Subject: New double rod cylinder, 32 bore x 100 stroke

We make pneumatic components and sell to builders of assembly and packing machines. They ask for a double-acting cylinder with a rod out of both ends, equally strong and fast both ways. We expect 10,000 a year. It is a middle-priced catalogue product, so cost matters, but not above tight seals and long life.

It must replace any ISO 15552 cylinder of this size:
- 194 mm between mounting faces, and a body within 50 mm square.
- At each end, four M6 threads on a 32.5 mm square, full to 16 mm deep, round a 30 d11 centring nose, 10 mm long on the fit and 18 mm in all.
- 12 mm rods with M10 x 1.25 ends 22 mm long and 10 mm spanner flats. The shoulder stands 26 mm out when retracted.
- G1/8 ports, both on one side.

Our magnetic switches need T-slots with a 5.2 mm mouth, 6.6 mm inside and 4.5 mm deep. They must go in without opening the cylinder. Keep the mass under 1.1 kg.

At 6 bar it lifts 25 kg along its axis. Top speed is 800 mm/s, top pressure 12 bar, proof pressure 18 bar. At 6 bar, adjustable end cushioning must stop 25 kg moving level at 250 mm/s, 2 kg at 800 mm/s, and 25 kg coming down at 150 mm/s. Users slow anything harder themselves. Level loads have their own guides, but a coupling may still push the rod end sideways with 30 N. Fitters tighten rod nuts to 20 N m, sometimes holding the far end.

The halls are dusty and sometimes damp, the air filtered but not oiled. We want five million cycles before new seals.

We have machining, press and moulding shops, and the usual outside founders, forgers, extruders, sinterers, heat treaters, platers and seal makers.

The designer's answer:

## What the air, the load and the standard ask

The working area is π/4 × (32² − 12²) = 691 mm² each way. That gives 415 N at 6 bar and 830 N at 12 bar. The 25 kg load weighs 245 N, 59% of the force at 6 bar, so 170 N is left for friction and acceleration.

At 18 bar each cap is pushed off with 691 × 1.8 = 1,244 N. Five million cycles mean ten million reversals, so no joint that carries the air's force may have end play.

The fixed 194 mm is shared out first: two 25 mm caps, two 8 mm spigots inside the barrel, two 2 mm bumpers, a 24 mm piston and the 100 mm stroke.

## Choices that set the layout

| Question | Chosen | Alternative | Why it loses |
|---|---|---|---|
| Body | Extruded profile, screwed caps | Round tube and four tie rods | Strong enough, but the switches would need separate rails |
| Screws | One screw holds the cap and carries the mounting thread | Separate screws between the corners | The mounting threads would be cut in the cast caps, and the cap screws would compete with the switch slots for room |
| Rod | Two halves screwed together through the piston | One rod, piston between snap rings | 0.5 mm grooves would carry 830 N at 46 MPa, but rings need play, which knocks at each reversal |
| End of stroke | Air cushion, then a thin bumper | Rubber alone | Stopping 0.78 J in 1 mm against 415 N takes about 1.2 kN on average, and can't be adjusted |

## Barrel and caps under pressure

The barrel is 44 mm square, with two T-slots on each of three sides and a plain top. Its thinnest wall round the pressurised bore, at a slot's corner, is 1.9 mm. Hoop stress at proof is 1.8 × 16 / 1.9 = 15 MPa, low for 6063-T6.

Each cap screw is tightened to 3 N m, about 3 / (0.2 × 0.006) = 2.5 kN. Four give 10 kN against 1,244 N, so the joint stays shut. The 8.5 mm head bears on 20 mm² of casting, at 123 MPa. A380 yields at about 160, so the torque can't go much higher.

The caps are recessed on the three slotted sides. Channels about 7 mm wide continue the 6.6 mm slots, and switches slide in from either end.

## A rod joint that must not turn or work loose

The male half passes through both cushion sleeves and the piston on an 8.47 mm pilot, then screws into the female half with M8 x 1. At 22 N m the clamp is 22 / (0.2 × 0.008) = 13.8 kN, far above the 830 N of air force. The stud's 39 mm² sees 351 MPa in tension, before torsion, so the rods are turned from quenched and tempered bar: annealed 420 yields at about 345. High-strength threadlocker backs up the small margin over a 20 N m rod nut.

Each rod shoulder presses on 40 mm² of sleeve flange, at 345 MPa. 6061 would yield, so the sleeves are 7075-T6.

## Guiding the rod

The bushes are 195 mm apart at every position. With 30 N at the tip of a fully extended rod, 147.5 mm beyond the bush's middle, the near bush carries 30 × (195 + 147.5) / 195 = 53 N, about 0.4 MPa. Oil-filled sintered bronze suits the unoiled air. 

The piston's metal stands 0.25 mm off the bore all round and an acetal band 0.125 mm, so the band touches first if the rod bends further.

## Stopping in 20 mm of air

Over the last 20 mm an 18 mm sleeve fills the cushion seal and shuts the main exhaust. Air trapped on π/4 × (32² − 18²) = 550 mm² leaves through a 1.6 mm bypass and past a needle in a 1.5 mm orifice. On reversal the seal floats off its seat and lets air in.

| Case at 6 bar | Energy | Mean cushion pressure over 20 mm |
|---|---|---|
| 25 kg level, 250 mm/s | 0.78 J | 10 × (39 + 415) / 550 = 8.3 bar |
| 2 kg level, 800 mm/s | 0.77 J, with the moving parts' 0.4 kg (little beside 25 kg) | 10 × (38 + 415) / 550 = 8.2 bar |
| 25 kg down, 150 mm/s | 0.28 J | 10 × (14 + 245 + 415) / 550 = 12.3 bar |

Peaks are higher, an estimated 13 bar in the last case.

The port sits 5.5 mm to one side of the cap's centre line and the needle 6.5 mm to the other, so both open on top. At 800 mm/s the air in the 5 mm throat runs at 0.8 × 691 / 19.6 = 28 m/s.

## Materials and processes at 10,000 a year

| Piece | Material | Process | What it asks of the shape |
|---|---|---|---|
| Barrel | 6063-T6 | Extruded with sized bore, anodised, sawn; ends machined | Constant section, screw holes included |
| Bearing cap | A380 | Pressure die-cast; fits and air ways machined | 1° draft on the block, 1 to 3° on the cores |
| Cap screw | 23MnB4 | Cold-headed, rolled, tapped, hardened, zinc-plated | Round head, shank at the thread's rolling diameter |
| Rod halves | Stainless 420, quenched and tempered | Turned, milled, ground, polished | One shared shank and tip |
| Piston | 6061-T6 | Turned | All grooves in one holding |
| Cushion sleeve | 7075-T6 | Turned | Both bores from one end |
| Cushion needle | Brass C360 | Turned, slot sawn | Cone and thread in one holding |
| Needle retainer | Spring steel 301 | Stamped | Flat washer |
| Wear ring | Acetal | Injection-moulded | Gate opposite the gap |
| Bumper | TPU | Injection-moulded | Bead that strips off the core |

Chromed carbon steel rod would be bare wherever threads and flats are cut, and would rust in damp halls. Stainless 420 needs no plating.

Seals, O-rings, bushes, the magnet ring and the rod nuts are bought. There are no cables or hoses inside; hoses end at the ports.

## Assembly and service

1. Press the bush into each cap from inside. Fit the needle with its O-ring, and stake the cap's rim over the retainer.
2. Fold in the cushion seal, and snap in the rod seal with its wiper outward. Add the barrel O-ring and the bumper.
3. Fit the magnet, band and lip seals to the piston.
4. Stack sleeve, piston, O-ring and second sleeve on the male rod, then lock on the female rod.
5. Grease the bore and push the piston in. The mouth opens at 20° to 33.5 mm, for lips that measure 32.6 mm free.
6. Slide on the caps, and tighten the screws crosswise with a hand-removable threadlocker.
7. Add the nuts, test for leaks and set both needles two turns open.

For new rod, piston, cushion and barrel seals the rod nuts come off and the eight screws come out with a 6 mm key. The rod joint stays closed, so its O-ring isn't replaced, nor are those under the staked retainers.

## Does it meet the brief?

| Target | Verdict |
|---|---|
| ISO 15552 interfaces, 100 mm stroke | Met: 194 mm between faces, shoulder 26 to 126 mm out; four M6 on a 32.5 mm square, full from 4 mm (below the key socket) to 16 mm deep; nose 29.9 mm, within 30 d11, 10 mm of fit in 18 mm; 12 mm rods with M10 x 1.25 ends 22 mm long and 10 mm flats; both G1/8 ports on top |
| Within 50 mm square | Met: 45 mm |
| Under 1.1 kg | Met: about 0.97 kg |
| Switches fitted from outside | Met: six slots, open through both caps; 5.2 mm mouth, 6.6 mm inside, 4.5 mm deep |
| 25 kg at 6 bar, equal force both ways | Met: 415 N each way against 245 N |
| 12 bar, proof 18 bar | To be tested; barrel and screws have margin |
| 800 mm/s | To be tested |
| Three cushioning cases | To be tested |
| 30 N sideways | Bush pressure is low; wear to be tested |
| 20 N m at the rod nuts | To be tested, with cured threadlocker |
| Five million cycles in dust and damp, on unoiled air | To be tested |
| Middle price | Not costed; needs quotes for 10,000 a year |

Weak spots, and what each still needs:
- 25 kg at 800 mm/s carries 8 J, ten times what the cushion is meant for. The machine must slow it or have shock absorbers.
- The cushioning figures hold at 6 bar. At 12 bar, lowering 25 kg would need 10 × (14 + 245 + 830) / 550 = 19.8 bar, above proof. A slower approach hardly helps, as weight and air alone need 10 × (245 + 830) / 550 = 19.5 bar. So the catalogue and instructions must limit lowering loads into the cushions to 6 bar, the pressure at which you ask for cushioning; at higher pressure, outside shock absorbers must stop the load before the sleeve enters its seal. They belong to the user's machine and aren't in the model. Moving level at 12 bar, 25 kg needs 10 × (39 + 830) / 550 = 15.8 bar on average; the peak must be worked out before release, and the limit widened to level loads if it passes 18 bar.
- The rod seal is held in the nose by its bead alone, against 267 mm² × 1.8 MPa = 480 N at proof. The seal maker must confirm that hold, or the nose needs a retaining ring.
- The cap's wall beside the screw pockets is about 1 mm at the mounting face, and down to about 0.85 mm under the sunk port face. The founder must confirm that it fills soundly, or the cap's sides and port face must move outward.

design.py (build123d, millimetres) builds the pieces and their assembly, and ends with product, the parts list, where each made piece names the folder of its shop programs. Its other words: bodies: what moves as one, the first standing still; joins: how the copies of a body hold; joints: a tree, each at 0 in the pose drawn; flexible: thin and springy; stops: copies that meet at the end of a range; order: each copy with the way it comes from, and how far; show: about six seconds of the product at work; stands: false if it is held, hung or bolted down; mounted: what a wall, door or bench holds; set: formed after fitting; yearly: how many are made in a year; spec: the ratings, loads, sizes and flows of such a product; drives: what moves each axis; tools: tool points with their payload.

FILE: design.py
"""Double-acting through-rod pneumatic cylinder, ISO 15552, 32 bore x 100 stroke, with adjustable cushions."""

from math import radians, tan

from build123d import *


# Round pieces lie along their own z. On caps and barrel, y points to the port face.

# ISO 15552 sizes for a 32 bore
BORE = 32
STROKE = 100
BODY_L = 94 + STROKE
SCREW_SQUARE = 32.5
MOUNT_DEPTH = 16
NOSE_D, NOSE_FIT_L, NOSE_L = 29.9, 10, 18  # centring nose 30 d11
ROD_SIZE = 12
ROD_D = ROD_SIZE - 0.04  # f8
TIP_D, TIP_PITCH, TIP_L = 10, 1.25, 22  # rod thread M10 x 1.25
FLATS_AF, FLATS_L, FLATS_RUNOUT_R = 10, 6, 2
SHOULDER_OUT = 26
PORT_D, PORT_PITCH, PORT_DRILL = 9.728, 0.907, 8.8  # G1/8, ISO 228

# General
DRAFT, CORE_DRAFT, CAST_R = 1, 1.5, 0.5
EDGE, FINE_EDGE = 0.3, 0.2
LEAD_IN = 0.5
SEAL_SLOPE, SEAL_LEAD_L = tan(radians(20)), 2  # every bore that a seal enters, save the needle's, opens at this slope
SEAL_LEAD = SEAL_LEAD_L * SEAL_SLOPE
DRILL_POINT = tan(radians(31))  # height over radius of a 118 degree point
TAP_LEAD = 1.5  # a blind thread's last pitches, which are not cut full
LIP_PRELOAD = 0.3  # each sealing lip is this much larger than its room
STANDING = (Align.CENTER, Align.CENTER, Align.MIN)

# T-slots for size 8 proximity switches, which slide in through a channel of either cap
SLOT_PITCH, SLOT_MOUTH, SLOT_W, SLOT_LIP, SLOT_FLOOR = 13.2, 5.2, 6.6, 1.1, 17.5
SLOT_PLAY = 0.2  # the cast channel stands back so far from the slot's walls
CHANNEL_W = SLOT_W + 2 * SLOT_PLAY
SLOTTED_SIDES = dict(radius=0, count=3, start_angle=180, angular_range=270)

# Bearing cap, pressure die-cast: z = 0 is the face that meets the barrel
CAP_W, CAP_L = 45, 25
LUG_TIP_W, LUG_R, LUG_EDGE_R = 9, 4.5, 2  # the flank toward the recess is bevelled at 45 degrees
RECESS_W, RECESS_FLOOR, RECESS_CORNER_R = SLOT_PITCH + CHANNEL_W, 17, 0.8
WEDGE_W, WEDGE_TIP_W, WEDGE_R = SLOT_PITCH - CHANNEL_W, 4.5, 1
WEDGE_FLAT_L, WEDGE_L, CHEEK_L = 2.5, 13, 9
NOSE_TIP_D, NOSE_CHAMFER = 28, 1
NOSE_STEP, NOSE_END = CAP_L + NOSE_FIT_L, CAP_L + NOSE_L
CORING_ARC, CORING_R, CORING_W, CORING_L = 44, 15.4, 2.5, 9  # cored at the nose's root, it thins the port side for the die
PAD_W, PAD_L, PAD_R, PAD_Y, PAD_DRAFT = 33, 17, 3.5, 21.7, 5  # sunk port face
PORT_X, PORT_Z, PORT_MOUTH_D = 5.5, 9.5, 10
PORT_DEPTH, PORT_DRILL_DEPTH = 8.8, 10.2  # for the 7.4 of full thread of an ISO 16030 port
THROAT_D, THROAT_END_Y = 5, 5.5  # from the port into the cavity
SPIGOT_D, SPIGOT_FIT_L, SPIGOT_L = BORE - 0.08, 6, 8
SPIGOT_GLAND_DEPTH, SPIGOT_GLAND_W = 1.5, 2.6  # for 2 cord, which takes up the H11 bore and the spigot's play
SPIGOT_GLAND_D, SPIGOT_GLAND_Z = BORE - 2 * SPIGOT_GLAND_DEPTH, -SEAL_LEAD_L - 0.3  # past the barrel's lead-in
BARB_D, NECK_D, NECK_W = 29.2, 28.4, 1.1  # the bumper snaps over these
CUSHION_GROOVE_D, CUSHION_GROOVE_W, CUSHION_SEAT_Z = 24, 5.2, -1.6  # housing of an 18 x 24 cushion seal
CAVITY_D, CAVITY_END = 20.8, 18.5  # as cast, the diameter at the spigot's face
CAVITY_END_D = CAVITY_D - 2 * (CAVITY_END + SPIGOT_L) * tan(radians(CORE_DRAFT))
BUSH_D, BUSH_L, BUSH_END, BUSH_PRESS = 18, 12, 31.5, 0.05  # ISO 2795 sintered bush in an H7 seat
ROD_CLEAR_D = 13  # as cast
ROD_SEAL_D, ROD_SEAL_DEPTH = 22, 10  # housing of a 12 x 22 wiper seal
BEAD_GROOVE_D, BEAD_GROOVE_W, BEAD_DEPTH = 24.2, 1.1, 2.5
BEAD_RAMP_L = (BEAD_GROOVE_D - ROD_SEAL_D) / 2 / SEAL_SLOPE  # leads the seal's outer lip out of the groove again
SCREW_CLEAR_D, SCREW_POCKET_D, SCREW_SEAT_Z = 6.3, 8.8, 3.5  # as cast, at the screw's seat

# Cushion valve: heights (y) are measured from the bore's axis
NEEDLE_X, NEEDLE_Z = -6.5, 5.5
RETAINER_D, RETAINER_HOLE_D, RETAINER_T = 7.3, 4, 0.8
RETAINER_SEAT_D, STAKE_D, STAKE_T = 7.5, 6.5, 0.7  # the cap's rim is staked over the retainer
RETAINER_Y = PAD_Y - STAKE_T - RETAINER_T
NEEDLE_BORE_D, NEEDLE_FLOOR_Y = 6, 15.4  # the shut needle's head stays 0.4 off the floor
NEEDLE_D, NEEDLE_PITCH, NEEDLE_TURNS, NEEDLE_TAP_Y = 4, 0.5, 3, 10.75  # M4 x 0.5
CHAMBER_D, CHAMBER_Y = NEEDLE_D - NEEDLE_PITCH, 10
ORIFICE_D, ORIFICE_END_Y = 1.5, 6.5
BYPASS_D, BYPASS_X, BYPASS_Y = 1.6, -5.5, 10.9  # it runs along the wall of the cushion seal's groove
SEAT_Y = CHAMBER_Y - (CHAMBER_D - ORIFICE_D) / 2 * DRILL_POINT

# Cushion needle: z = 0 is the circle that meets the seat
NEEDLE_HEAD_D, NEEDLE_HEAD_L = NEEDLE_BORE_D - 0.1, 2.9
NEEDLE_TOP = RETAINER_Y - NEEDLE_TURNS * NEEDLE_PITCH - SEAT_Y
NEEDLE_HEAD_Z = NEEDLE_TOP - NEEDLE_HEAD_L
NEEDLE_SLOT_W, NEEDLE_SLOT_DEPTH = 0.8, 0.8  # for an ISO 2380 blade 0.6 x 3.5
NEEDLE_GLAND_D, NEEDLE_GLAND_W, NEEDLE_GLAND_Z = 4.5, 1.3, NEEDLE_HEAD_Z + 0.5  # for 1 cord at 25% squeeze
NEEDLE_THREAD_Z, NEEDLE_RELIEF_D, NEEDLE_RELIEF_W = 2.2, 3.3, NEEDLE_GLAND_W  # shut, it stays in the cap's full thread
NEEDLE_TAPER, NEEDLE_TIP_L = tan(radians(10)), 1.5

# Barrel, of anodised precision profile with an H11 bore
BARREL_W = 44
BARREL_L = BODY_L - 2 * CAP_L
FACE_W, FACE_CHAMFER, PROFILE_R = 26, 2, 0.3  # flat between the round corner lugs
VOID_FROM, VOID_TO, VOID_WALL, VOID_R = 5.5, 11, 2, 1  # hollows under the top face
BARREL_TAP_DEPTH = 17

# Cap screw: M6 shank, tightened to 3 N m, and the M6 mounting thread inside its head
SCREW_D, SCREW_PITCH = 6, 1
SCREW_CORE_D = SCREW_D - SCREW_PITCH
SCREW_BLANK_D = SCREW_D - 0.65 * SCREW_PITCH
SCREW_L, SCREW_THREAD_L = 18, 14.5
SCREW_HEAD_D, SCREW_HEAD_L = 8.5, 21  # bears with 125 MPa on a cap that yields at 160
SOCKET_AF, SOCKET_PLAY, SOCKET_DEPTH = 6, 0.1, 3.5  # for an ISO 2936 key
SCREW_SUNK = CAP_L - SCREW_SEAT_Z - SCREW_HEAD_L
MOUNT_TAP_DEPTH = MOUNT_DEPTH - SCREW_SUNK + TAP_LEAD * SCREW_PITCH  # the standard's depth is full thread, from the mounting face
MOUNT_DRILL_DEPTH = MOUNT_TAP_DEPTH + TAP_LEAD * SCREW_PITCH

# Piston: z = 0 is its middle; each groove is (start, width, floor diameter)
PISTON_D, PISTON_L, PISTON_BORE = BORE - 0.5, 24, 8.5
SEAL_GROOVE_Z, SEAL_GROOVE_W, SEAL_GROOVE_D = 6.5, 3.5, 24  # housing of a 32 x 24 U-cup
MAGNET_Z, MAGNET_GROOVE_W, MAGNET_BORE = -5, 4.2, 25
MAGNET_W, MAGNET_SPLIT = 4, 0.3
BAND_Z, BAND_GROOVE_W, BAND_BORE = 0.8, 4.2, 29
BAND_D, BAND_W, BAND_GAP = BORE - 0.25, 4, 1.5
GLAND_DEPTH, GLAND_W = 1.2, 2  # for 1.5 cord at 20% squeeze
PISTON_GLAND_D, PISTON_GLAND_L, PISTON_GLAND_LEAD_L = PISTON_BORE + 2 * GLAND_DEPTH, 2.5, 1  # the sleeve closes it
PISTON_GROOVES = [
    (SEAL_GROOVE_Z, SEAL_GROOVE_W, SEAL_GROOVE_D),
    (BAND_Z, BAND_GROOVE_W, BAND_BORE),
    (MAGNET_Z, MAGNET_GROOVE_W, MAGNET_BORE),
    (-SEAL_GROOVE_Z - SEAL_GROOVE_W, SEAL_GROOVE_W, SEAL_GROOVE_D),
]

# Cushion sleeve: z = 0 lies on the piston; it cushions the last 20 mm
SLEEVE_D, SLEEVE_L, SLEEVE_FLANGE = 18, 27, 3
SLEEVE_TIP_D, SLEEVE_TAPER_L = 15.6, 4  # the taper centres the floating seal

# Rod halves: z = 0 is the shoulder that clamps a sleeve
ROD_START = PISTON_L / 2 + SLEEVE_FLANGE
ROD_L = (BODY_L + STROKE) / 2 + SHOULDER_OUT - ROD_START
ROD_LEAD_L, ROD_LEAD = 1.5, 0.5  # lead-in for the rod seal
RELIEF_W, RELIEF_DEPTH, THREAD_CHAMFER = 2.5, 0.9, 1
PILOT_D, PILOT_L = PISTON_BORE - 0.03, 2 * ROD_START + 4
# The halves are tightened to 22 N m with high-strength threadlocker, so that a rod nut's 20 N m turns them neither way.
# That clamps with 14 kN: 345 MPa on a sleeve's flange, 450 MPa in the stud, whose thread runs out without a relief.
STUD_D, STUD_PITCH, STUD_L, STUD_RUNOUT = 8, 1, 15, 2  # M8 x 1
STUD_DRILL = STUD_D - STUD_PITCH
PILOT_LEAD_L = (PILOT_D - STUD_D) / 2 / SEAL_SLOPE
CENTRE_DEPTH = 2  # 60 degree centre hole in the stud
PILOT_SEAT_DEPTH, STUD_TAP_DEPTH, STUD_DRILL_DEPTH = 8, 21.5, 25

# Bought polyurethane seals, in catalogue sizes
ROD_SEAL_L, ROD_SEAL_BACK, WIPER_L = 9.7, 5.5, 1
ROD_SEAL_GRIP = 0.5  # the static lip's squeeze in the nose
ROD_SEAL_BODY_L = BEAD_DEPTH + BEAD_GROOVE_W + BEAD_RAMP_L
PISTON_SEAL_L, PISTON_SEAL_BACK = 3.25, 1.5
CUSHION_SEAL_D, CUSHION_SEAL_L, CUSHION_SEAL_BACK, RIM_LEAN = 23, 4.6, 2.3, 0.2
NOTCHES, NOTCH_W, NOTCH_DEPTH = 6, 3, 0.8  # return flow past the cushion seal
LIP_T, LIP_ROOT, HEEL_GAP = 0.7, 1.3, 0.3

# Bumper
BUMPER_D, BUMPER_BORE = BORE - 0.4, 27.2
VENTS, VENT_W, VENT_DEPTH = 4, 2, 0.6  # air reaches the whole piston as it lies on the bumper
BUMPER_T = (BARREL_L - STROKE - PISTON_L) / 2 - SPIGOT_L

# Bought parts: O-rings as (bore, cord)
BARREL_RING, PISTON_RING, NEEDLE_RING = (28.5, 2), (8.5, 1.5), (4.5, 1)
NUT_AF, NUT_T = 16, 5  # ISO 4035 M10 x 1.25

AXIS_HEIGHT = CAP_W / 2
PISTON_AT = -14
NUT_GAP, NUT_TURN = 10, 15  # the nuts stand free until they lock the user's clevis or coupling
TURNS_OPEN = 2


def half_section(points):
    """A face of (radius, z) corners, to be revolved about z."""
    with BuildSketch(Plane.XZ) as section:
        with BuildLine():
            Polyline(*points, close=True)
        make_face()
    return section.sketch


def ring_section(inner_d, outer_d, z, length):
    """The half section of a plain ring or groove."""
    return half_section([(inner_d / 2, z), (outer_d / 2, z), (outer_d / 2, z + length), (inner_d / 2, z + length)])


def seal_lead(d, z, length):
    """The half section of a cone that opens a bore of that diameter toward its mouth at z."""
    return half_section([(0, z), (d / 2 + length * SEAL_SLOPE, z), (d / 2, z - length), (0, z - length)])


def drafted(d, z, end, angle):
    """The half section of a cast boss or cored hole, d across at z, that narrows by that angle toward its end."""
    return half_section([(0, z), (d / 2, z), (d / 2 - abs(end - z) * tan(radians(angle)), end), (0, end)])


def drilling(d, depth):
    """What a twist drill takes away, from z = 0 down."""
    with BuildPart() as hole:
        revolve(half_section([(0, 0), (d / 2, 0), (d / 2, -depth), (0, -depth - d / 2 * DRILL_POINT)]), Axis.Z)
    return hole.part


def circles(builder, d, z):
    """The round edges of that diameter at that height."""
    rounds = builder.edges().filter_by(GeomType.CIRCLE)
    return [e for e in rounds if abs(e.radius - d / 2) < 1e-4 and abs(e.arc_center.Z - z) < 1e-4]


def barrel_profile(bore):
    """The extruded section: four screw lugs, six sensor slots and a plain top."""
    half = BARREL_W / 2
    with BuildSketch() as profile:
        Rectangle(BARREL_W, FACE_W)
        Rectangle(FACE_W, BARREL_W)
        chamfer(profile.vertices().group_by(SortBy.DISTANCE)[-1], FACE_CHAMFER)
        with GridLocations(SCREW_SQUARE, SCREW_SQUARE, 2, 2):
            Circle(half - SCREW_SQUARE / 2)
        with PolarLocations(**SLOTTED_SIDES):
            with Locations((SLOT_FLOOR, SLOT_PITCH / 2), (SLOT_FLOOR, -SLOT_PITCH / 2)):
                Rectangle(half - SLOT_FLOOR - SLOT_LIP, SLOT_W, align=(Align.MIN, Align.CENTER), mode=Mode.SUBTRACT)
                Rectangle(half, SLOT_MOUTH, align=(Align.MIN, Align.CENTER), mode=Mode.SUBTRACT)
        fillet(profile.vertices(), PROFILE_R)
        with BuildSketch(mode=Mode.SUBTRACT) as voids:
            with Locations((VOID_FROM, 0), (-VOID_TO, 0)):
                Rectangle(VOID_TO - VOID_FROM, half - VOID_WALL, align=Align.MIN)
            Circle(BORE / 2 + VOID_WALL, mode=Mode.SUBTRACT)
            fillet(voids.vertices(), VOID_R)
        Circle(bore / 2, mode=Mode.SUBTRACT)
        with GridLocations(SCREW_SQUARE, SCREW_SQUARE, 2, 2):
            Circle(SCREW_CORE_D / 2, mode=Mode.SUBTRACT)
    return profile.sketch


def make_barrel():
    end = BARREL_L / 2
    with BuildPart() as barrel:
        extrude(barrel_profile(BORE), end)
        revolve(seal_lead(BORE, end, SEAL_LEAD_L), Axis.Z, mode=Mode.SUBTRACT)
        with Locations((0, 0, end)), GridLocations(SCREW_SQUARE, SCREW_SQUARE, 2, 2):
            CounterSinkHole(SCREW_D / 2, SCREW_D / 2 + EDGE, BARREL_TAP_DEPTH, 90)
        mirror(about=Plane.XY)
    return barrel.part


def run_outs(stock):
    """On the +x side: the wedge that carries on the barrel's middle rib, and the cheeks that square the lugs off beside the channels."""
    root = RECESS_FLOOR - 4 * WEDGE_R
    crest, cheek_y = BARREL_W / 2 - root, RECESS_W / 2
    flat = [(z, z * tan(radians(CORE_DRAFT))) for z in (-stock, WEDGE_FLAT_L)]
    wedge = [*[(z, crest - lean, WEDGE_W - 2 * lean) for z, lean in flat], (WEDGE_L, RECESS_FLOOR - CAST_R - root, WEDGE_TIP_W)]
    cheek = [*[(z, crest - lean, cheek_y + lean) for z, lean in flat], (CHEEK_L, RECESS_FLOOR + WEDGE_R - root, cheek_y + CAST_R)]
    with BuildPart() as ramps:
        for z, high, wide in wedge:
            with BuildSketch(Plane.XY.offset(z)), Locations((root, 0)):
                RectangleRounded(high, wide, WEDGE_R, align=(Align.MIN, Align.CENTER))
        loft(ruled=True)
        for z, high, y in cheek:
            with BuildSketch(Plane.XY.offset(z)), Locations((root, y)):
                RectangleRounded(high, SCREW_SQUARE / 2 - y, WEDGE_R, align=Align.MIN)
        loft(ruled=True)
        mirror(about=Plane.XZ)
    return ramps.part


def cap_block(stock=0):
    """The cap's square part as the die leaves it: four bevelled lugs, and three recessed sides that lead into the sensor slots."""
    side = CAP_W / 2
    bevel = side - LUG_TIP_W - RECESS_W / 2
    flank = [(RECESS_FLOOR, RECESS_W / 2), (side - bevel, RECESS_W / 2), (side, side - LUG_TIP_W)]
    with BuildPart() as block:
        with BuildSketch(Plane.XY.offset(-stock)) as outline:
            RectangleRounded(CAP_W, CAP_W, LUG_R)
            with PolarLocations(**SLOTTED_SIDES):
                Polygon(*[(x, -y) for x, y in flank], *reversed(flank), align=None, mode=Mode.SUBTRACT)
            _, knees, tips = outline.vertices().group_by(SortBy.DISTANCE)[:3]
            fillet(knees + tips, LUG_EDGE_R)
            fillet(outline.vertices().group_by(SortBy.DISTANCE)[0], RECESS_CORNER_R)
        extrude(amount=CAP_L + 2 * stock)
        draft(block.faces().sort_by(Axis.Z)[1:-1], Plane.XY, DRAFT)
        with PolarLocations(**SLOTTED_SIDES):
            add(run_outs(stock))
    return block.part


def nose_tip(stock=0):
    """The half section of the nose beyond its step, which stays as cast."""
    z = NOSE_END - NOSE_CHAMFER
    radius = NOSE_TIP_D / 2 - (z - NOSE_STEP) * tan(radians(CORE_DRAFT))
    return half_section([(0, NOSE_STEP), (NOSE_TIP_D / 2, NOSE_STEP), (radius, z), (radius - NOSE_CHAMFER - stock, NOSE_END + stock), (0, NOSE_END + stock)])


def cavity_section(stock=0):
    """The half section of the cored room round the cushion sleeve, with its lead-in to the bush's seat."""
    mouth, seat = -SPIGOT_L - stock, BUSH_END - BUSH_L
    wall = [(CAVITY_D / 2 + stock * tan(radians(CORE_DRAFT)), mouth), (CAVITY_END_D / 2, CAVITY_END), (BUSH_D / 2 - stock, seat)]
    return half_section([(0, mouth), *wall, (0, seat)])


def port_face(height):
    """The room over the sunk port face, which is open toward the barrel."""
    with BuildPart() as room:
        with BuildSketch(Plane.ZX.offset(PAD_Y)):
            RectangleRounded(2 * PAD_L, PAD_W, PAD_R)
        extrude(amount=height, taper=-PAD_DRAFT)
    return room.part


def root_coring(stock=0):
    """The curved blade of the die that stands beside the nose, on the port side."""
    with BuildPart() as blade:
        with BuildSketch(Plane.XY.offset(CAP_L + stock)):
            with BuildLine():
                middle = CenterArc((0, 0), CORING_R + CORING_W / 2, 90 - CORING_ARC / 2, CORING_ARC)
            SlotArc(middle, CORING_W + 2 * stock * tan(radians(CORE_DRAFT)))
        extrude(amount=-CORING_L - stock, taper=CORE_DRAFT)
        fillet(blade.edges().group_by(Axis.Z)[0], CAST_R)
    return blade.part


def screw_cores(stock=0):
    """The two pins that meet at a screw's seat: its pocket, and its clearance hole."""
    with BuildPart() as pocket:
        revolve(drafted(SCREW_POCKET_D, SCREW_SEAT_Z, CAP_L + stock, -DRAFT), Axis.Z)
        fillet(circles(pocket, SCREW_POCKET_D, SCREW_SEAT_Z), EDGE)
    with BuildPart() as hole:
        revolve(drafted(SCREW_CLEAR_D, SCREW_SEAT_Z, -stock, -2 * CORE_DRAFT), Axis.Z)
    return pocket.part, hole.part


def needle_bore():
    """The stepped hole under the retainer (z = 0): lead-in, O-ring bore and thread."""
    radius = NEEDLE_BORE_D / 2
    with BuildPart() as hole:
        revolve(half_section([(0, 0), (radius + EDGE, 0), (radius, -EDGE / tan(radians(30)))]), Axis.Z)
        for d, y in ((NEEDLE_BORE_D, NEEDLE_FLOOR_Y), (NEEDLE_D, NEEDLE_TAP_Y)):
            revolve(ring_section(0, d, 0, y - RETAINER_Y), Axis.Z)
    return hole.part


def make_bearing_cap():
    seal_floor = NOSE_END - ROD_SEAL_DEPTH
    port = Plane((PORT_X, PAD_Y, PORT_Z), z_dir=(0, 1, 0))
    valve = Plane((NEEDLE_X, RETAINER_Y, NEEDLE_Z), z_dir=(0, 1, 0))
    bypass = Plane((BYPASS_X, BYPASS_Y, -SPIGOT_L), z_dir=(0, 0, -1))
    with BuildPart() as cap:
        add(cap_block())
        # Stepped nose
        revolve(ring_section(0, NOSE_D, CAP_L, NOSE_FIT_L), Axis.Z)
        revolve(nose_tip(), Axis.Z)
        chamfer(circles(cap, NOSE_D, NOSE_STEP), EDGE)
        fillet(circles(cap, NOSE_TIP_D, NOSE_STEP), CAST_R)
        # Spigot with its O-ring gland, and the neck and barb for the bumper
        revolve(ring_section(0, SPIGOT_D, 0, -SPIGOT_FIT_L), Axis.Z)
        revolve(ring_section(0, BARB_D, 0, -SPIGOT_L), Axis.Z)
        revolve(ring_section(SPIGOT_GLAND_D, BORE, SPIGOT_GLAND_Z, -SPIGOT_GLAND_W), Axis.Z, mode=Mode.SUBTRACT)
        revolve(ring_section(NECK_D, BORE, -SPIGOT_FIT_L, -NECK_W), Axis.Z, mode=Mode.SUBTRACT)
        chamfer(circles(cap, SPIGOT_D, -SPIGOT_FIT_L) + circles(cap, BARB_D, -SPIGOT_L), EDGE)
        # Bore from inside out: cushion seal groove, port cavity, bush seat, shoulder, rod seal housing
        for d, z, length in (
            (CUSHION_GROOVE_D, CUSHION_SEAT_Z, -CUSHION_GROOVE_W),
            (BUSH_D, 0, BUSH_END),
            (ROD_CLEAR_D, 0, NOSE_END),
            (ROD_SEAL_D, seal_floor, ROD_SEAL_DEPTH),
            (BEAD_GROOVE_D, NOSE_END - BEAD_DEPTH, -BEAD_GROOVE_W),
        ):
            revolve(ring_section(0, d, z, length), Axis.Z, mode=Mode.SUBTRACT)
        revolve(cavity_section(), Axis.Z, mode=Mode.SUBTRACT)
        # Lead-ins for the rod seal's outer lip: at the mouth, and out of the bead's groove
        for z, length in ((NOSE_END, SEAL_LEAD_L), (NOSE_END - BEAD_DEPTH - BEAD_GROOVE_W, BEAD_RAMP_L)):
            revolve(seal_lead(ROD_SEAL_D, z, length), Axis.Z, mode=Mode.SUBTRACT)
        chamfer(circles(cap, CAVITY_D, -SPIGOT_L), EDGE)
        # As cast: screw pockets, sunk port face, and the coring over the nose
        with GridLocations(SCREW_SQUARE, SCREW_SQUARE, 2, 2):
            add(screw_cores(), mode=Mode.SUBTRACT)
        add(port_face(CAP_W / 2), mode=Mode.SUBTRACT)
        add(root_coring(), mode=Mode.SUBTRACT)
        # G1/8 port
        with Locations(port):
            CounterSinkHole(PORT_D / 2, PORT_MOUTH_D / 2, PORT_DEPTH, 90)
            add(drilling(PORT_DRILL, PORT_DRILL_DEPTH), mode=Mode.SUBTRACT)
            add(drilling(THROAT_D, PAD_Y - THROAT_END_Y), mode=Mode.SUBTRACT)
        # Cushion valve: staked rim, retainer seat, O-ring bore, thread, chamber, orifice, and the bypass from the spigot's face
        with Locations(valve):
            Cylinder(STAKE_D / 2, RETAINER_T + STAKE_T, align=STANDING, mode=Mode.SUBTRACT)
            Cylinder(RETAINER_SEAT_D / 2, RETAINER_T, align=STANDING, mode=Mode.SUBTRACT)
            add(needle_bore(), mode=Mode.SUBTRACT)
            add(drilling(CHAMBER_D, RETAINER_Y - CHAMBER_Y), mode=Mode.SUBTRACT)
            add(drilling(ORIFICE_D, RETAINER_Y - ORIFICE_END_Y), mode=Mode.SUBTRACT)
        with Locations(bypass):
            add(drilling(BYPASS_D, SPIGOT_L + NEEDLE_Z), mode=Mode.SUBTRACT)
    return cap.part


def make_cap_screw():
    with BuildPart() as screw:
        revolve(ring_section(0, SCREW_HEAD_D, 0, SCREW_HEAD_L), Axis.Z)
        revolve(ring_section(0, SCREW_BLANK_D, 0, -SCREW_L), Axis.Z)
        revolve(ring_section(0, SCREW_D, -SCREW_L, SCREW_THREAD_L), Axis.Z)
        chamfer(circles(screw, SCREW_HEAD_D, 0) + circles(screw, SCREW_HEAD_D, SCREW_HEAD_L), FINE_EDGE)
        chamfer(circles(screw, SCREW_D, -SCREW_L), LEAD_IN)
        fillet(circles(screw, SCREW_BLANK_D, 0), EDGE)
        with BuildSketch(Plane.XY.offset(SCREW_HEAD_L)):
            RegularPolygon((SOCKET_AF + SOCKET_PLAY) / 2, 6, major_radius=False)
        extrude(amount=-SOCKET_DEPTH, mode=Mode.SUBTRACT)
        with Locations((0, 0, SCREW_HEAD_L)):
            Hole(SCREW_D / 2, MOUNT_TAP_DEPTH)
            add(drilling(SCREW_CORE_D, MOUNT_DRILL_DEPTH), mode=Mode.SUBTRACT)
    return screw.part


def rod_half():
    """What both halves share: the ground shank, the spanner flats and the threaded tip."""
    with BuildPart() as rod:
        shank = [(0, 0), (ROD_D / 2, 0), (ROD_D / 2, ROD_L - ROD_LEAD_L), (ROD_D / 2 - ROD_LEAD, ROD_L), (0, ROD_L)]
        revolve(half_section(shank), Axis.Z)
        revolve(ring_section(0, TIP_D, ROD_L, TIP_L), Axis.Z)
        revolve(ring_section(TIP_D - 2 * RELIEF_DEPTH, ROD_D, ROD_L, RELIEF_W), Axis.Z, mode=Mode.SUBTRACT)
        chamfer(circles(rod, TIP_D, ROD_L + TIP_L), THREAD_CHAMFER)
        chamfer(circles(rod, ROD_D, 0), FINE_EDGE)
        with BuildSketch(Plane.YZ):
            with Locations((FLATS_AF / 2, ROD_L - FLATS_L)):
                RectangleRounded(ROD_SIZE, FLATS_L + RELIEF_W, FLATS_RUNOUT_R, align=Align.MIN)
            mirror(about=Plane.YZ)
        extrude(amount=ROD_SIZE, both=True, mode=Mode.SUBTRACT)
    return rod.part


def make_male_rod():
    with BuildPart() as rod:
        add(rod_half())
        pilot = [(0, 0), (PILOT_D / 2, 0), (PILOT_D / 2, PILOT_LEAD_L - PILOT_L), (STUD_D / 2, -PILOT_L), (0, -PILOT_L)]
        revolve(half_section(pilot), Axis.Z)
        revolve(ring_section(0, STUD_D, -PILOT_L, -STUD_L), Axis.Z)
        chamfer(circles(rod, STUD_D, -PILOT_L - STUD_L), THREAD_CHAMFER)
        with Locations((0, 0, CENTRE_DEPTH / 2 - PILOT_L - STUD_L)):
            Cone(CENTRE_DEPTH * tan(radians(30)), 0, CENTRE_DEPTH, mode=Mode.SUBTRACT)
    return rod.part


def make_female_rod():
    with BuildPart() as rod:
        add(rod_half())
        with Locations(Plane.YX):
            CounterSinkHole(PISTON_BORE / 2, PISTON_BORE / 2 + EDGE, PILOT_SEAT_DEPTH, 90)
            Hole(STUD_D / 2, STUD_TAP_DEPTH)
            add(drilling(STUD_DRILL, STUD_DRILL_DEPTH), mode=Mode.SUBTRACT)
    return rod.part


def make_piston():
    end = PISTON_L / 2
    with BuildPart() as piston:
        Cylinder(PISTON_D / 2, PISTON_L)
        chamfer(piston.edges().filter_by(GeomType.CIRCLE), LEAD_IN)
        for z, width, floor_d in PISTON_GROOVES:
            revolve(ring_section(floor_d, BORE, z, width), Axis.Z, mode=Mode.SUBTRACT)
        with Locations((0, 0, end)):
            CounterBoreHole(PISTON_BORE / 2, PISTON_GLAND_D / 2, PISTON_GLAND_L)
        revolve(seal_lead(PISTON_GLAND_D, end, PISTON_GLAND_LEAD_L), Axis.Z, mode=Mode.SUBTRACT)
        chamfer(circles(piston, PISTON_BORE, -end), EDGE)
    return piston.part


def make_cushion_sleeve():
    outside = [(0, 0), (SLEEVE_D / 2, 0), (SLEEVE_D / 2, SLEEVE_L - SLEEVE_TAPER_L), (SLEEVE_TIP_D / 2, SLEEVE_L), (0, SLEEVE_L)]
    with BuildPart() as sleeve:
        revolve(half_section(outside), Axis.Z)
        with Locations((0, 0, SLEEVE_L)):
            CounterBoreHole(PISTON_BORE / 2, ROD_SIZE / 2, SLEEVE_L - SLEEVE_FLANGE)
        chamfer(circles(sleeve, ROD_SIZE, SLEEVE_L) + circles(sleeve, PISTON_BORE, SLEEVE_FLANGE) + circles(sleeve, PISTON_BORE, 0), EDGE)
    return sleeve.part


def make_cushion_needle():
    cone = [(ORIFICE_D / 2 + z * NEEDLE_TAPER, z) for z in (-NEEDLE_TIP_L, NEEDLE_THREAD_Z)]
    with BuildPart() as needle:
        revolve(half_section([(0, -NEEDLE_TIP_L), *cone, (0, NEEDLE_THREAD_Z)]), Axis.Z)
        revolve(ring_section(0, NEEDLE_D, NEEDLE_THREAD_Z, NEEDLE_HEAD_Z - NEEDLE_THREAD_Z), Axis.Z)
        revolve(ring_section(0, NEEDLE_HEAD_D, NEEDLE_HEAD_Z, NEEDLE_HEAD_L), Axis.Z)
        revolve(ring_section(NEEDLE_RELIEF_D, NEEDLE_BORE_D, NEEDLE_HEAD_Z, -NEEDLE_RELIEF_W), Axis.Z, mode=Mode.SUBTRACT)
        revolve(ring_section(NEEDLE_GLAND_D, NEEDLE_BORE_D, NEEDLE_GLAND_Z, NEEDLE_GLAND_W), Axis.Z, mode=Mode.SUBTRACT)
        chamfer(circles(needle, NEEDLE_HEAD_D, NEEDLE_HEAD_Z) + circles(needle, NEEDLE_HEAD_D, NEEDLE_TOP), FINE_EDGE)
        chamfer(circles(needle, NEEDLE_D, NEEDLE_THREAD_Z), EDGE)
        with Locations((0, 0, NEEDLE_TOP)):
            Box(2 * NEEDLE_D, NEEDLE_SLOT_W, 2 * NEEDLE_SLOT_DEPTH, mode=Mode.SUBTRACT)
    return needle.part


def make_needle_retainer():
    with BuildPart() as retainer:
        with BuildSketch():
            Circle(RETAINER_D / 2)
            Circle(RETAINER_HOLE_D / 2, mode=Mode.SUBTRACT)
        extrude(amount=RETAINER_T)
    return retainer.part


def make_rod_seal():
    """Wiper outward, two pressure lips inward, and a bead that snaps into the nose; z = 0 is the nose's face."""
    rod, wall, bead = ROD_SIZE / 2, ROD_SEAL_D / 2, BEAD_GROOVE_D / 2
    inner, outer = rod - LIP_PRELOAD, wall + ROD_SEAL_GRIP
    body = [
        (inner, WIPER_L), (inner + LIP_T, WIPER_L), (rod + LIP_ROOT, 0), (wall, 0),
        (wall, -ROD_SEAL_BODY_L), (outer, -ROD_SEAL_L), (inner, -ROD_SEAL_L),
        (rod + HEEL_GAP, -ROD_SEAL_BODY_L), (rod + HEEL_GAP, -WIPER_L),
    ]
    barb = [(wall, -BEAD_DEPTH), (bead, -BEAD_DEPTH), (bead, -BEAD_DEPTH - BEAD_GROOVE_W), (wall, -ROD_SEAL_BODY_L)]
    floor = -ROD_SEAL_BACK
    hollow = [(inner + LIP_T, -ROD_SEAL_L), (outer - LIP_T, -ROD_SEAL_L), (wall - LIP_ROOT - LIP_T, floor), (rod + LIP_ROOT + LIP_T, floor)]
    with BuildPart() as seal:
        revolve(half_section(body), Axis.Z)
        revolve(half_section(barb), Axis.Z)
        revolve(half_section(hollow), Axis.Z, mode=Mode.SUBTRACT)
    return seal.part


def make_piston_seal():
    """A U-cup that opens toward +z."""
    floor, wall = SEAL_GROOVE_D / 2, BORE / 2
    inner, outer = floor - LIP_PRELOAD, wall + LIP_PRELOAD
    body = [(floor, 0), (wall - HEEL_GAP, 0), (outer, PISTON_SEAL_L), (inner, PISTON_SEAL_L)]
    hollow = [
        (inner + LIP_T, PISTON_SEAL_L), (floor + LIP_ROOT, PISTON_SEAL_BACK),
        (wall - LIP_ROOT, PISTON_SEAL_BACK), (outer - LIP_T, PISTON_SEAL_L),
    ]
    with BuildPart() as seal:
        revolve(half_section(body), Axis.Z)
        revolve(half_section(hollow), Axis.Z, mode=Mode.SUBTRACT)
    return seal.part


def make_cushion_seal():
    """A check valve: its lip and its flat back (z = 0) seal, the notches in its rim pass the return flow."""
    lip, heel, rim, outer = SLEEVE_D / 2 - LIP_PRELOAD, SLEEVE_D / 2 + HEEL_GAP, CAVITY_D / 2, CUSHION_SEAL_D / 2
    body = [(heel, 0), (outer - RIM_LEAN, 0), (outer, CUSHION_SEAL_L), (lip, CUSHION_SEAL_L)]
    hollow = [
        (lip + LIP_T, CUSHION_SEAL_L), (SLEEVE_D / 2 + LIP_T, CUSHION_SEAL_BACK),
        (rim, CUSHION_SEAL_BACK), (rim + RIM_LEAN, CUSHION_SEAL_L),
    ]
    with BuildPart() as seal:
        revolve(half_section(body), Axis.Z)
        revolve(half_section(hollow), Axis.Z, mode=Mode.SUBTRACT)
        with Locations((0, 0, CUSHION_SEAL_L)), PolarLocations(outer, NOTCHES, 180 / NOTCHES):
            Box(NOTCH_W, NOTCH_W, 2 * NOTCH_DEPTH, mode=Mode.SUBTRACT)
    return seal.part


def make_bumper():
    """A pad on the spigot's face (z = 0), with a skirt whose bead snaps behind the barb; the barrel's bore then keeps the skirt shut."""
    skirt, bead = SPIGOT_L - SPIGOT_FIT_L, (BARB_D - NECK_D) / 2
    catch = skirt - NECK_W
    room = [(0, 0), (BARB_D / 2, 0), (BARB_D / 2, catch), (NECK_D / 2, catch + bead), (0, catch + bead)]
    with BuildPart() as bumper:
        revolve(ring_section(BUMPER_BORE, BUMPER_D, 0, -BUMPER_T), Axis.Z)
        revolve(ring_section(NECK_D, BUMPER_D, 0, skirt), Axis.Z)
        revolve(half_section(room), Axis.Z, mode=Mode.SUBTRACT)
        chamfer(circles(bumper, NECK_D, skirt), EDGE)
        fillet(bumper.edges().group_by(Axis.Z)[0], LEAD_IN)
        with Locations((0, 0, -BUMPER_T)), PolarLocations((BUMPER_D + BUMPER_BORE) / 4, VENTS, 180 / VENTS):
            Box(BUMPER_D - BUMPER_BORE, VENT_W, 2 * VENT_DEPTH, mode=Mode.SUBTRACT)
    return bumper.part


def make_wear_ring():
    with BuildPart() as band:
        with BuildSketch():
            Circle(BAND_D / 2)
            Circle(BAND_BORE / 2, mode=Mode.SUBTRACT)
            Rectangle(BAND_D, BAND_GAP, align=(Align.MAX, Align.CENTER), mode=Mode.SUBTRACT)
        extrude(amount=BAND_W / 2, both=True)
    return band.part


def make_magnet_ring():
    with BuildPart() as magnet:
        revolve(ring_section(MAGNET_BORE, PISTON_D, 0, MAGNET_W), Axis.Z)
        Box(PISTON_D, MAGNET_SPLIT, MAGNET_W, align=(Align.MIN, Align.CENTER, Align.MIN), mode=Mode.SUBTRACT)
    return magnet.part


def make_rod_bush():
    with BuildPart() as bush:
        revolve(ring_section(ROD_SIZE, BUSH_D + BUSH_PRESS, 0, BUSH_L), Axis.Z)
        chamfer(bush.edges().filter_by(GeomType.CIRCLE), EDGE)
    return bush.part


def make_o_ring(bore, cord):
    with BuildPart() as ring:
        Torus((bore + cord) / 2, cord / 2)
    return ring.part


def make_rod_nut():
    face, rise = NUT_AF / 2 - EDGE, NUT_T / 2
    crown = [(TIP_D / 2, 0), (face, 0), (face + rise / tan(radians(30)), rise), (face, NUT_T), (TIP_D / 2, NUT_T)]
    with BuildPart() as nut:
        with BuildSketch():
            RegularPolygon(NUT_AF / 2, 6, major_radius=False)
        extrude(amount=NUT_T)
        revolve(half_section(crown), Axis.Z, mode=Mode.INTERSECT)
    return nut.part


def facing(x, way):
    """A place on the bore's axis whose z points along +x or -x, and whose y points up."""
    return Plane((x, 0, AXIS_HEIGHT), x_dir=(0, way, 0), z_dir=(way, 0, 0)).location

# Copies -1 are at the left end, copies -2 at the right
ENDS = {1: -1, 2: 1}
NEEDLE_Y = SEAT_Y + TURNS_OPEN * NEEDLE_PITCH

if __name__ == "__main__":
    caps = [facing(way * BARREL_L / 2, way) for way in ENDS.values()]
    sides = [facing(PISTON_AT, way) for way in ENDS.values()]
    valves = [cap * Location((NEEDLE_X, 0, NEEDLE_Z), (-90, 0, 0)) for cap in caps]
    corners = [cap * corner for cap in caps for corner in GridLocations(SCREW_SQUARE, SCREW_SQUARE, 2, 2)]
    tips = [side * Rot(Z=way * NUT_TURN) for side, way in zip(sides, ENDS.values())]
    left, right = sides

    bearing_cap, cap_screw, rod_bush, rod_seal = make_bearing_cap(), make_cap_screw(), make_rod_bush(), make_rod_seal()
    cushion_seal, bumper, needle, retainer = make_cushion_seal(), make_bumper(), make_cushion_needle(), make_needle_retainer()
    sleeve, piston_seal, rod_nut = make_cushion_sleeve(), make_piston_seal(), make_rod_nut()
    barrel_ring, needle_ring = make_o_ring(*BARREL_RING), make_o_ring(*NEEDLE_RING)

    assembly = Compound(children=[
        facing(0, 1) * make_barrel(),  # Barrel-1
        *[at * bearing_cap for at in caps],  # Bearing cap
        *[at * Pos(Z=SCREW_SEAT_Z) * cap_screw for at in corners],  # Cap screw
        *[at * Pos(Z=BUSH_END - BUSH_L) * rod_bush for at in caps],  # Rod bush
        *[at * Pos(Z=NOSE_END) * rod_seal for at in caps],  # Rod seal
        *[at * Pos(Z=CUSHION_SEAT_Z) * Rot(X=180) * cushion_seal for at in caps],  # Cushion seal
        *[at * Pos(Z=-SPIGOT_L) * bumper for at in caps],  # Bumper
        *[at * Pos(Z=SPIGOT_GLAND_Z - SPIGOT_GLAND_W / 2) * barrel_ring for at in caps],  # Barrel O-ring
        *[at * Pos(Z=NEEDLE_Y) * needle for at in valves],  # Cushion needle
        *[at * Pos(Z=NEEDLE_Y + NEEDLE_GLAND_Z + NEEDLE_GLAND_W / 2) * needle_ring for at in valves],  # Needle O-ring
        *[at * Pos(Z=RETAINER_Y) * retainer for at in valves],  # Needle retainer
        left * Pos(Z=ROD_START) * make_male_rod(),  # Male rod-1
        right * Pos(Z=ROD_START) * make_female_rod(),  # Female rod-1
        right * make_piston(),  # Piston-1
        right * Pos(Z=(PISTON_L + GLAND_W) / 2 - PISTON_GLAND_L) * make_o_ring(*PISTON_RING),  # Piston O-ring-1
        right * Pos(Z=MAGNET_Z) * make_magnet_ring(),  # Magnet ring-1
        right * Pos(Z=BAND_Z + BAND_GROOVE_W / 2) * make_wear_ring(),  # Wear ring-1
        *[at * Pos(Z=SEAL_GROOVE_Z) * piston_seal for at in sides],  # Piston seal
        *[at * Pos(Z=PISTON_L / 2) * sleeve for at in sides],  # Cushion sleeve
        *[at * Pos(Z=ROD_START + ROD_L + NUT_GAP) * rod_nut for at in tips],  # Rod nut
    ])


def thread(male, d, pitch, start, end):
    return {"male": male, "d": d, "pitch": pitch, "from": start, "to": end}


def cap_steps(n):
    """A cap is fitted out on the bench before it goes over its rod."""
    outside, inside, above = [ENDS[n], 0, 0], [-ENDS[n], 0, 0], [0, 0, 1]
    return [
        {"group": f"needle {n}", "steps": [
            {"put": [f"Cushion needle-{n}"]},
            {"put": [f"Needle O-ring-{n}"], "from": [0, 0, -1], "travel": 10},
        ]},
        {"group": f"cap {n}", "steps": [
            {"put": [f"Bearing cap-{n}"]},
            {"put": [f"Rod bush-{n}"], "from": inside, "travel": 45},
            {"put": [f"@needle {n}"], "from": above, "travel": 20},
            {"put": [f"Needle retainer-{n}"], "from": above, "travel": 10},
            {"put": [f"Cushion seal-{n}"], "from": inside, "travel": 15},
            {"put": [f"Rod seal-{n}"], "from": outside, "travel": 15},
            {"put": [f"Barrel O-ring-{n}"], "from": inside, "travel": 15},
            {"put": [f"Bumper-{n}"], "from": inside, "travel": 10},
        ]},
    ]


def needle_joint(n):
    at = [ENDS[n] * (BARREL_L / 2 + NEEDLE_Z), ENDS[n] * NEEDLE_X, AXIS_HEIGHT + NEEDLE_FLOOR_Y]
    return {"name": f"cushion {n}", "type": "screw", "on": "body", "moves": f"needle {n}", "at": at, "axis": [0, 0, 1],
            "pitch": NEEDLE_PITCH, "range": [NEEDLE_SHUT, NEEDLE_OPEN], "holds_by": [f"Needle O-ring-{n}", f"Bearing cap-{n}"]}


def check_joint(n):
    """Air moves the cushion seal in its groove: onto its seat to cushion, off it to fill the chamber again."""
    at = [ENDS[n] * (BARREL_L / 2 + CUSHION_SEAT_Z), 0, AXIS_HEIGHT]
    # The seal also turns, and floats sideways until the sleeve centres it
    return {"name": f"check {n}", "type": "slide", "on": "body", "moves": f"seal {n}", "at": at, "axis": [-ENDS[n], 0, 0],
            "range": [0, SEAL_FLOAT], "holds_by": "load"}


def air_ways(n):
    """From a port into its chamber; with the sleeve in its seal, out past the needle alone, and in again round the lifted seal."""
    port = [ENDS[n] * (BARREL_L / 2 + PORT_Z), ENDS[n] * PORT_X, AXIS_HEIGHT + PAD_Y - 2]
    chamber = [ENDS[n] * (BARREL_L / 2 - 2 * SPIGOT_L), 0, AXIS_HEIGHT + (BORE + SLEEVE_D) / 4]
    cushioned = {"rod.slide": TRAVEL[n] - ENDS[n] * SLEEVE_L / 2}
    trapped = {**cushioned, f"cushion {n}": NEEDLE_SHUT}
    return [
        {"of": "air", "bar": MOST_BAR, "in": port, "out": chamber, "open": {"rod.slide": 0}},
        {"of": "air", "bar": MOST_BAR, "in": chamber, "out": port,
         "open": {**cushioned, f"cushion {n}": NEEDLE_OPEN}, "shut": trapped},
        {"of": "air", "bar": MOST_BAR, "in": port, "out": chamber, "open": {**trapped, f"check {n}": SEAL_FLOAT}},
    ]


TRAVEL = {n: way * STROKE / 2 - PISTON_AT for n, way in ENDS.items()}
NEEDLE_SHUT, NEEDLE_OPEN = -360 * TURNS_OPEN, 360 * (NEEDLE_TURNS - TURNS_OPEN)
SEAL_FLOAT = CUSHION_GROOVE_W - CUSHION_SEAL_L
TIP_REACH = ROD_START + ROD_L + TIP_L
CORNERS = [(a * SCREW_SQUARE / 2, b * SCREW_SQUARE / 2) for a, b in ((1, 1), (-1, 1), (-1, -1), (1, -1))]
TIP_THREAD = thread(True, TIP_D, TIP_PITCH, [0, 0, ROD_L + RELIEF_W], [0, 0, ROD_L + TIP_L])
MOST_BAR, PROOF_BAR = 12, 18
FORCE_6_BAR, FORCE_12_BAR, WORKING_LOAD = 415, 830, 290  # newtons, on 691 mm2 either way

product = {
    "name": "Through-rod pneumatic cylinder, ISO 15552, 32 x 100",
    "yearly": 10000,
    "pieces": {
        "Barrel": {"folder": "barrel", "material": "aluminium 6063-T6", "finish": "anodised aluminium", "threads": [
            thread(False, SCREW_D, SCREW_PITCH, [x, y, way * BARREL_L / 2], [x, y, way * (BARREL_L / 2 - BARREL_TAP_DEPTH)])
            for x, y in CORNERS for way in ENDS.values()]},
        "Bearing cap": {"folder": "bearing_cap", "material": "aluminium A380", "finish": "#9b9b9e paint", "set": True, "threads": [
            thread(False, NEEDLE_D, NEEDLE_PITCH, [NEEDLE_X, NEEDLE_FLOOR_Y, NEEDLE_Z], [NEEDLE_X, NEEDLE_TAP_Y, NEEDLE_Z]),
            thread(False, PORT_D, PORT_PITCH, [PORT_X, PAD_Y, PORT_Z], [PORT_X, PAD_Y - PORT_DEPTH, PORT_Z])]},
        "Cap screw": {"folder": "cap_screw", "material": "bolt steel 23MnB4", "finish": "zinc steel", "threads": [
            thread(True, SCREW_D, SCREW_PITCH, [0, 0, -SCREW_L], [0, 0, SCREW_THREAD_L - SCREW_L]),
            thread(False, SCREW_D, SCREW_PITCH, [0, 0, SCREW_HEAD_L - SOCKET_DEPTH], [0, 0, SCREW_HEAD_L - MOUNT_TAP_DEPTH])]},
        "Male rod": {"folder": "male_rod", "material": "stainless steel 420", "finish": "polished stainless steel", "threads": [
            TIP_THREAD, thread(True, STUD_D, STUD_PITCH, [0, 0, -PILOT_L - STUD_RUNOUT], [0, 0, -PILOT_L - STUD_L])]},
        "Female rod": {"folder": "female_rod", "material": "stainless steel 420", "finish": "polished stainless steel", "threads": [
            TIP_THREAD, thread(False, STUD_D, STUD_PITCH, [0, 0, PILOT_SEAT_DEPTH], [0, 0, STUD_TAP_DEPTH])]},
        "Piston": {"folder": "piston", "material": "aluminium 6061-T6", "finish": "aluminium"},
        "Cushion sleeve": {"folder": "cushion_sleeve", "material": "aluminium 7075-T6", "finish": "aluminium"},
        "Cushion needle": {"folder": "cushion_needle", "material": "brass C360", "finish": "brass", "threads": [
            thread(True, NEEDLE_D, NEEDLE_PITCH, [0, 0, NEEDLE_THREAD_Z], [0, 0, NEEDLE_HEAD_Z - NEEDLE_RELIEF_W])]},
        "Needle retainer": {"folder": "needle_retainer", "material": "stainless spring steel 301", "finish": "stainless steel"},
        "Wear ring": {"folder": "wear_ring", "material": "acetal (POM)", "finish": "#e8dfc0 plastic", "flexible": True},
        "Bumper": {"folder": "bumper", "material": "TPU", "finish": "black rubber"},
        "Rod seal": {"bought": "pneumatic rod seal with wiper 12 x 22 x 10.7, polyurethane", "material": "TPU", "finish": "#1478be plastic", "grams": 2.5},
        "Piston seal": {"bought": "pneumatic piston U-cup seal 32 x 24 x 3.25, polyurethane", "material": "TPU", "finish": "black rubber", "grams": 1},
        "Cushion seal": {"bought": "pneumatic cushion seal for an 18 sleeve and a 24 x 5.2 groove, polyurethane", "material": "TPU", "finish": "black rubber", "grams": 0.6},
        "Rod bush": {"bought": "ISO 2795 sintered bronze plain bush 12 x 18 x 12, oil-filled", "material": "bronze", "finish": "bronze", "grams": 11},
        "Magnet ring": {"bought": "split piston magnet ring 31.5 x 25 x 4, NBR-bonded ferrite", "material": "rubber NBR", "finish": "#3a3230 plastic", "grams": 4},
        "Barrel O-ring": {"bought": "ORING {}x{}".format(*BARREL_RING), "material": "rubber NBR"},
        "Piston O-ring": {"bought": "ORING {}x{}".format(*PISTON_RING), "material": "rubber NBR"},
        "Needle O-ring": {"bought": "ORING {}x{}".format(*NEEDLE_RING), "material": "rubber NBR"},
        "Rod nut": {"bought": "ISO4035 M10x1.25"},
    },
    "bodies": {
        "body": ["Barrel-1"],
        # The nuts run freely on their threads until the user locks them; here they ride with the rod
        "rod": ["Male rod-1", "Female rod-1", "Piston-1", "Piston O-ring-1", "Magnet ring-1", "Wear ring-1",
                *[f"{name}-{n}" for name in ("Piston seal", "Cushion sleeve", "Rod nut") for n in ENDS]],
        **{f"needle {n}": [f"Cushion needle-{n}", f"Needle O-ring-{n}"] for n in ENDS},
        **{f"seal {n}": [f"Cushion seal-{n}"] for n in ENDS},
    },
    "joins": [
        *[[f"Bearing cap-{n}", f"{name}-{n}", how] for n in ENDS
          for name, how in (("Rod bush", "press"), ("Needle retainer", "stake"), ("Rod seal", "snap"), ("Bumper", "snap"))],
        # The glue is threadlocker: high-strength in the rod, a grade that hand tools undo on the screws; the threads carry the load
        ["Male rod-1", "Female rod-1", "glue"],
        *[[f"Cap screw-{k}", "Barrel-1", "glue"] for k in range(1, 9)],
    ],
    "joints": [
        # The rod spins freely and without end; only its slide is driven
        {"name": "rod", "type": "turn-slide", "on": "body", "moves": "rod", "at": [PISTON_AT, 0, AXIS_HEIGHT], "axis": [1, 0, 0],
         "range": {"slide": [TRAVEL[1], TRAVEL[2]]}},
        *[needle_joint(n) for n in ENDS],
        *[check_joint(n) for n in ENDS],
    ],
    "stops": [
        *[{"joint": "rod.slide", "at": TRAVEL[n], "between": ["Piston-1", f"Bumper-{n}"]} for n in ENDS],
        *[{"joint": f"cushion {n}", "at": NEEDLE_SHUT, "between": [f"Cushion needle-{n}", f"Bearing cap-{n}"]} for n in ENDS],
        *[{"joint": f"cushion {n}", "at": NEEDLE_OPEN, "between": [f"Cushion needle-{n}", f"Needle retainer-{n}"]} for n in ENDS],
        *[{"joint": f"check {n}", "at": at, "between": [f"Cushion seal-{n}", f"Bearing cap-{n}"]} for n in ENDS for at in (0, SEAL_FLOAT)],
    ],
    # The only supply is air, 6 bar rated and 12 bar at most, from the machine's 5/2 valve to the two ports.
    # The cylinder has no cable or board; the machine's proximity switches sense the magnet from the barrel's slots.
    "drives": [{"joint": "rod.slide", "by": ["Barrel-1", "Piston-1"], "rated": FORCE_6_BAR, "peak": FORCE_12_BAR, "speed": 800, "brake": False}],
    # The payload is what either rod lifts along its axis at 6 bar; a load that is moved level has its own guide.
    # Full payload and full speed don't meet at an end of the stroke. A cushion is rated 0.8 J: 25 kg enters it at 250 mm/s
    # at most, 2 kg at 800 mm/s. With its needle half a turn open it then peaks at about 10 bar, and leaves about 0.1 J to the bumper.
    # 25 kg is lowered into it at 150 mm/s, with a peak of about 13 bar against the proof pressure of 18.
    # Beyond that the machine slows the rod before the end, or has shock absorbers.
    "tools": [{"on": f"{name}-1", "at": [PISTON_AT + way * TIP_REACH, 0, AXIS_HEIGHT], "payload_kg": 25}
              for name, way in (("Male rod", -1), ("Female rod", 1))],
    "order": [
        *cap_steps(1),
        *cap_steps(2),
        {"group": "piston", "steps": [
            {"put": ["Piston-1"]},
            {"put": ["Magnet ring-1"], "from": [-1, 0, 0], "travel": 20},
            {"put": ["Wear ring-1"], "from": [1, 0, 0], "travel": 20},
            {"put": ["Piston seal-1"], "from": [-1, 0, 0], "travel": 15},
            {"put": ["Piston seal-2"], "from": [1, 0, 0], "travel": 15},
        ]},
        {"group": "rod", "steps": [
            {"put": ["Male rod-1"]},
            {"put": ["Cushion sleeve-1"], "from": [1, 0, 0], "travel": 85},
            {"put": ["@piston"], "from": [1, 0, 0], "travel": 60},
            {"put": ["Piston O-ring-1"], "from": [1, 0, 0], "travel": 30},
            {"put": ["Cushion sleeve-2"], "from": [1, 0, 0], "travel": 30},
            {"put": ["Female rod-1"], "from": [1, 0, 0], "travel": 35},
        ]},
        {"put": ["Barrel-1"]},
        {"put": ["@rod"], "from": [-1, 0, 0], "travel": 265},
        {"put": ["@cap 1"], "from": [-1, 0, 0], "travel": 155},
        {"put": ["@cap 2"], "from": [1, 0, 0], "travel": 130},
        {"put": [f"Cap screw-{k}" for k in (1, 2, 3, 4)], "from": [-1, 0, 0], "travel": 50},
        {"put": [f"Cap screw-{k}" for k in (5, 6, 7, 8)], "from": [1, 0, 0], "travel": 50},
        *[{"put": [f"Rod nut-{n}"], "from": [way, 0, 0], "travel": 20} for n, way in ENDS.items()],
    ],
    "show": [
        {"move": {"rod.slide": TRAVEL[1]}, "seconds": 0.8},
        {"move": {"rod.slide": TRAVEL[2]}, "seconds": 1.4},
        {"move": {"cushion 1": -360, "cushion 2": -360, "rod.turn": 90}, "seconds": 1},
        {"move": {"rod.slide": TRAVEL[1]}, "seconds": 1.4},
        {"move": {"rod.slide": TRAVEL[2]}, "seconds": 1.4},
        {"move": {"rod.slide": 0}, "seconds": 0.8},
    ],
    "stands": False,
    # The machine's bolts go into the cap screws' heads and draw the caps' faces against it
    "mounted": ["Bearing cap-1", "Bearing cap-2"],
    "spec": {
        "size": [2 * TIP_REACH, CAP_W, CAP_W],
        "grams": 970,
        "mates": [["Bearing cap-1", "G1/8"], ["Bearing cap-2", "G1/8"], ["Male rod-1", "M10x1.25"], ["Female rod-1", "M10x1.25"]],
        "work": [{"drive": "rod.slide", "by": "fluid", "out": "rod.slide", "travel": STROKE, "newtons": WORKING_LOAD, "rated": FORCE_6_BAR}],
        "loads": [{"in": "Barrel-1", "bar": PROOF_BAR}, {"joint": "rod.slide", "newtons": FORCE_12_BAR}],
        "flows": [*air_ways(1), *air_ways(2)],
    },
}
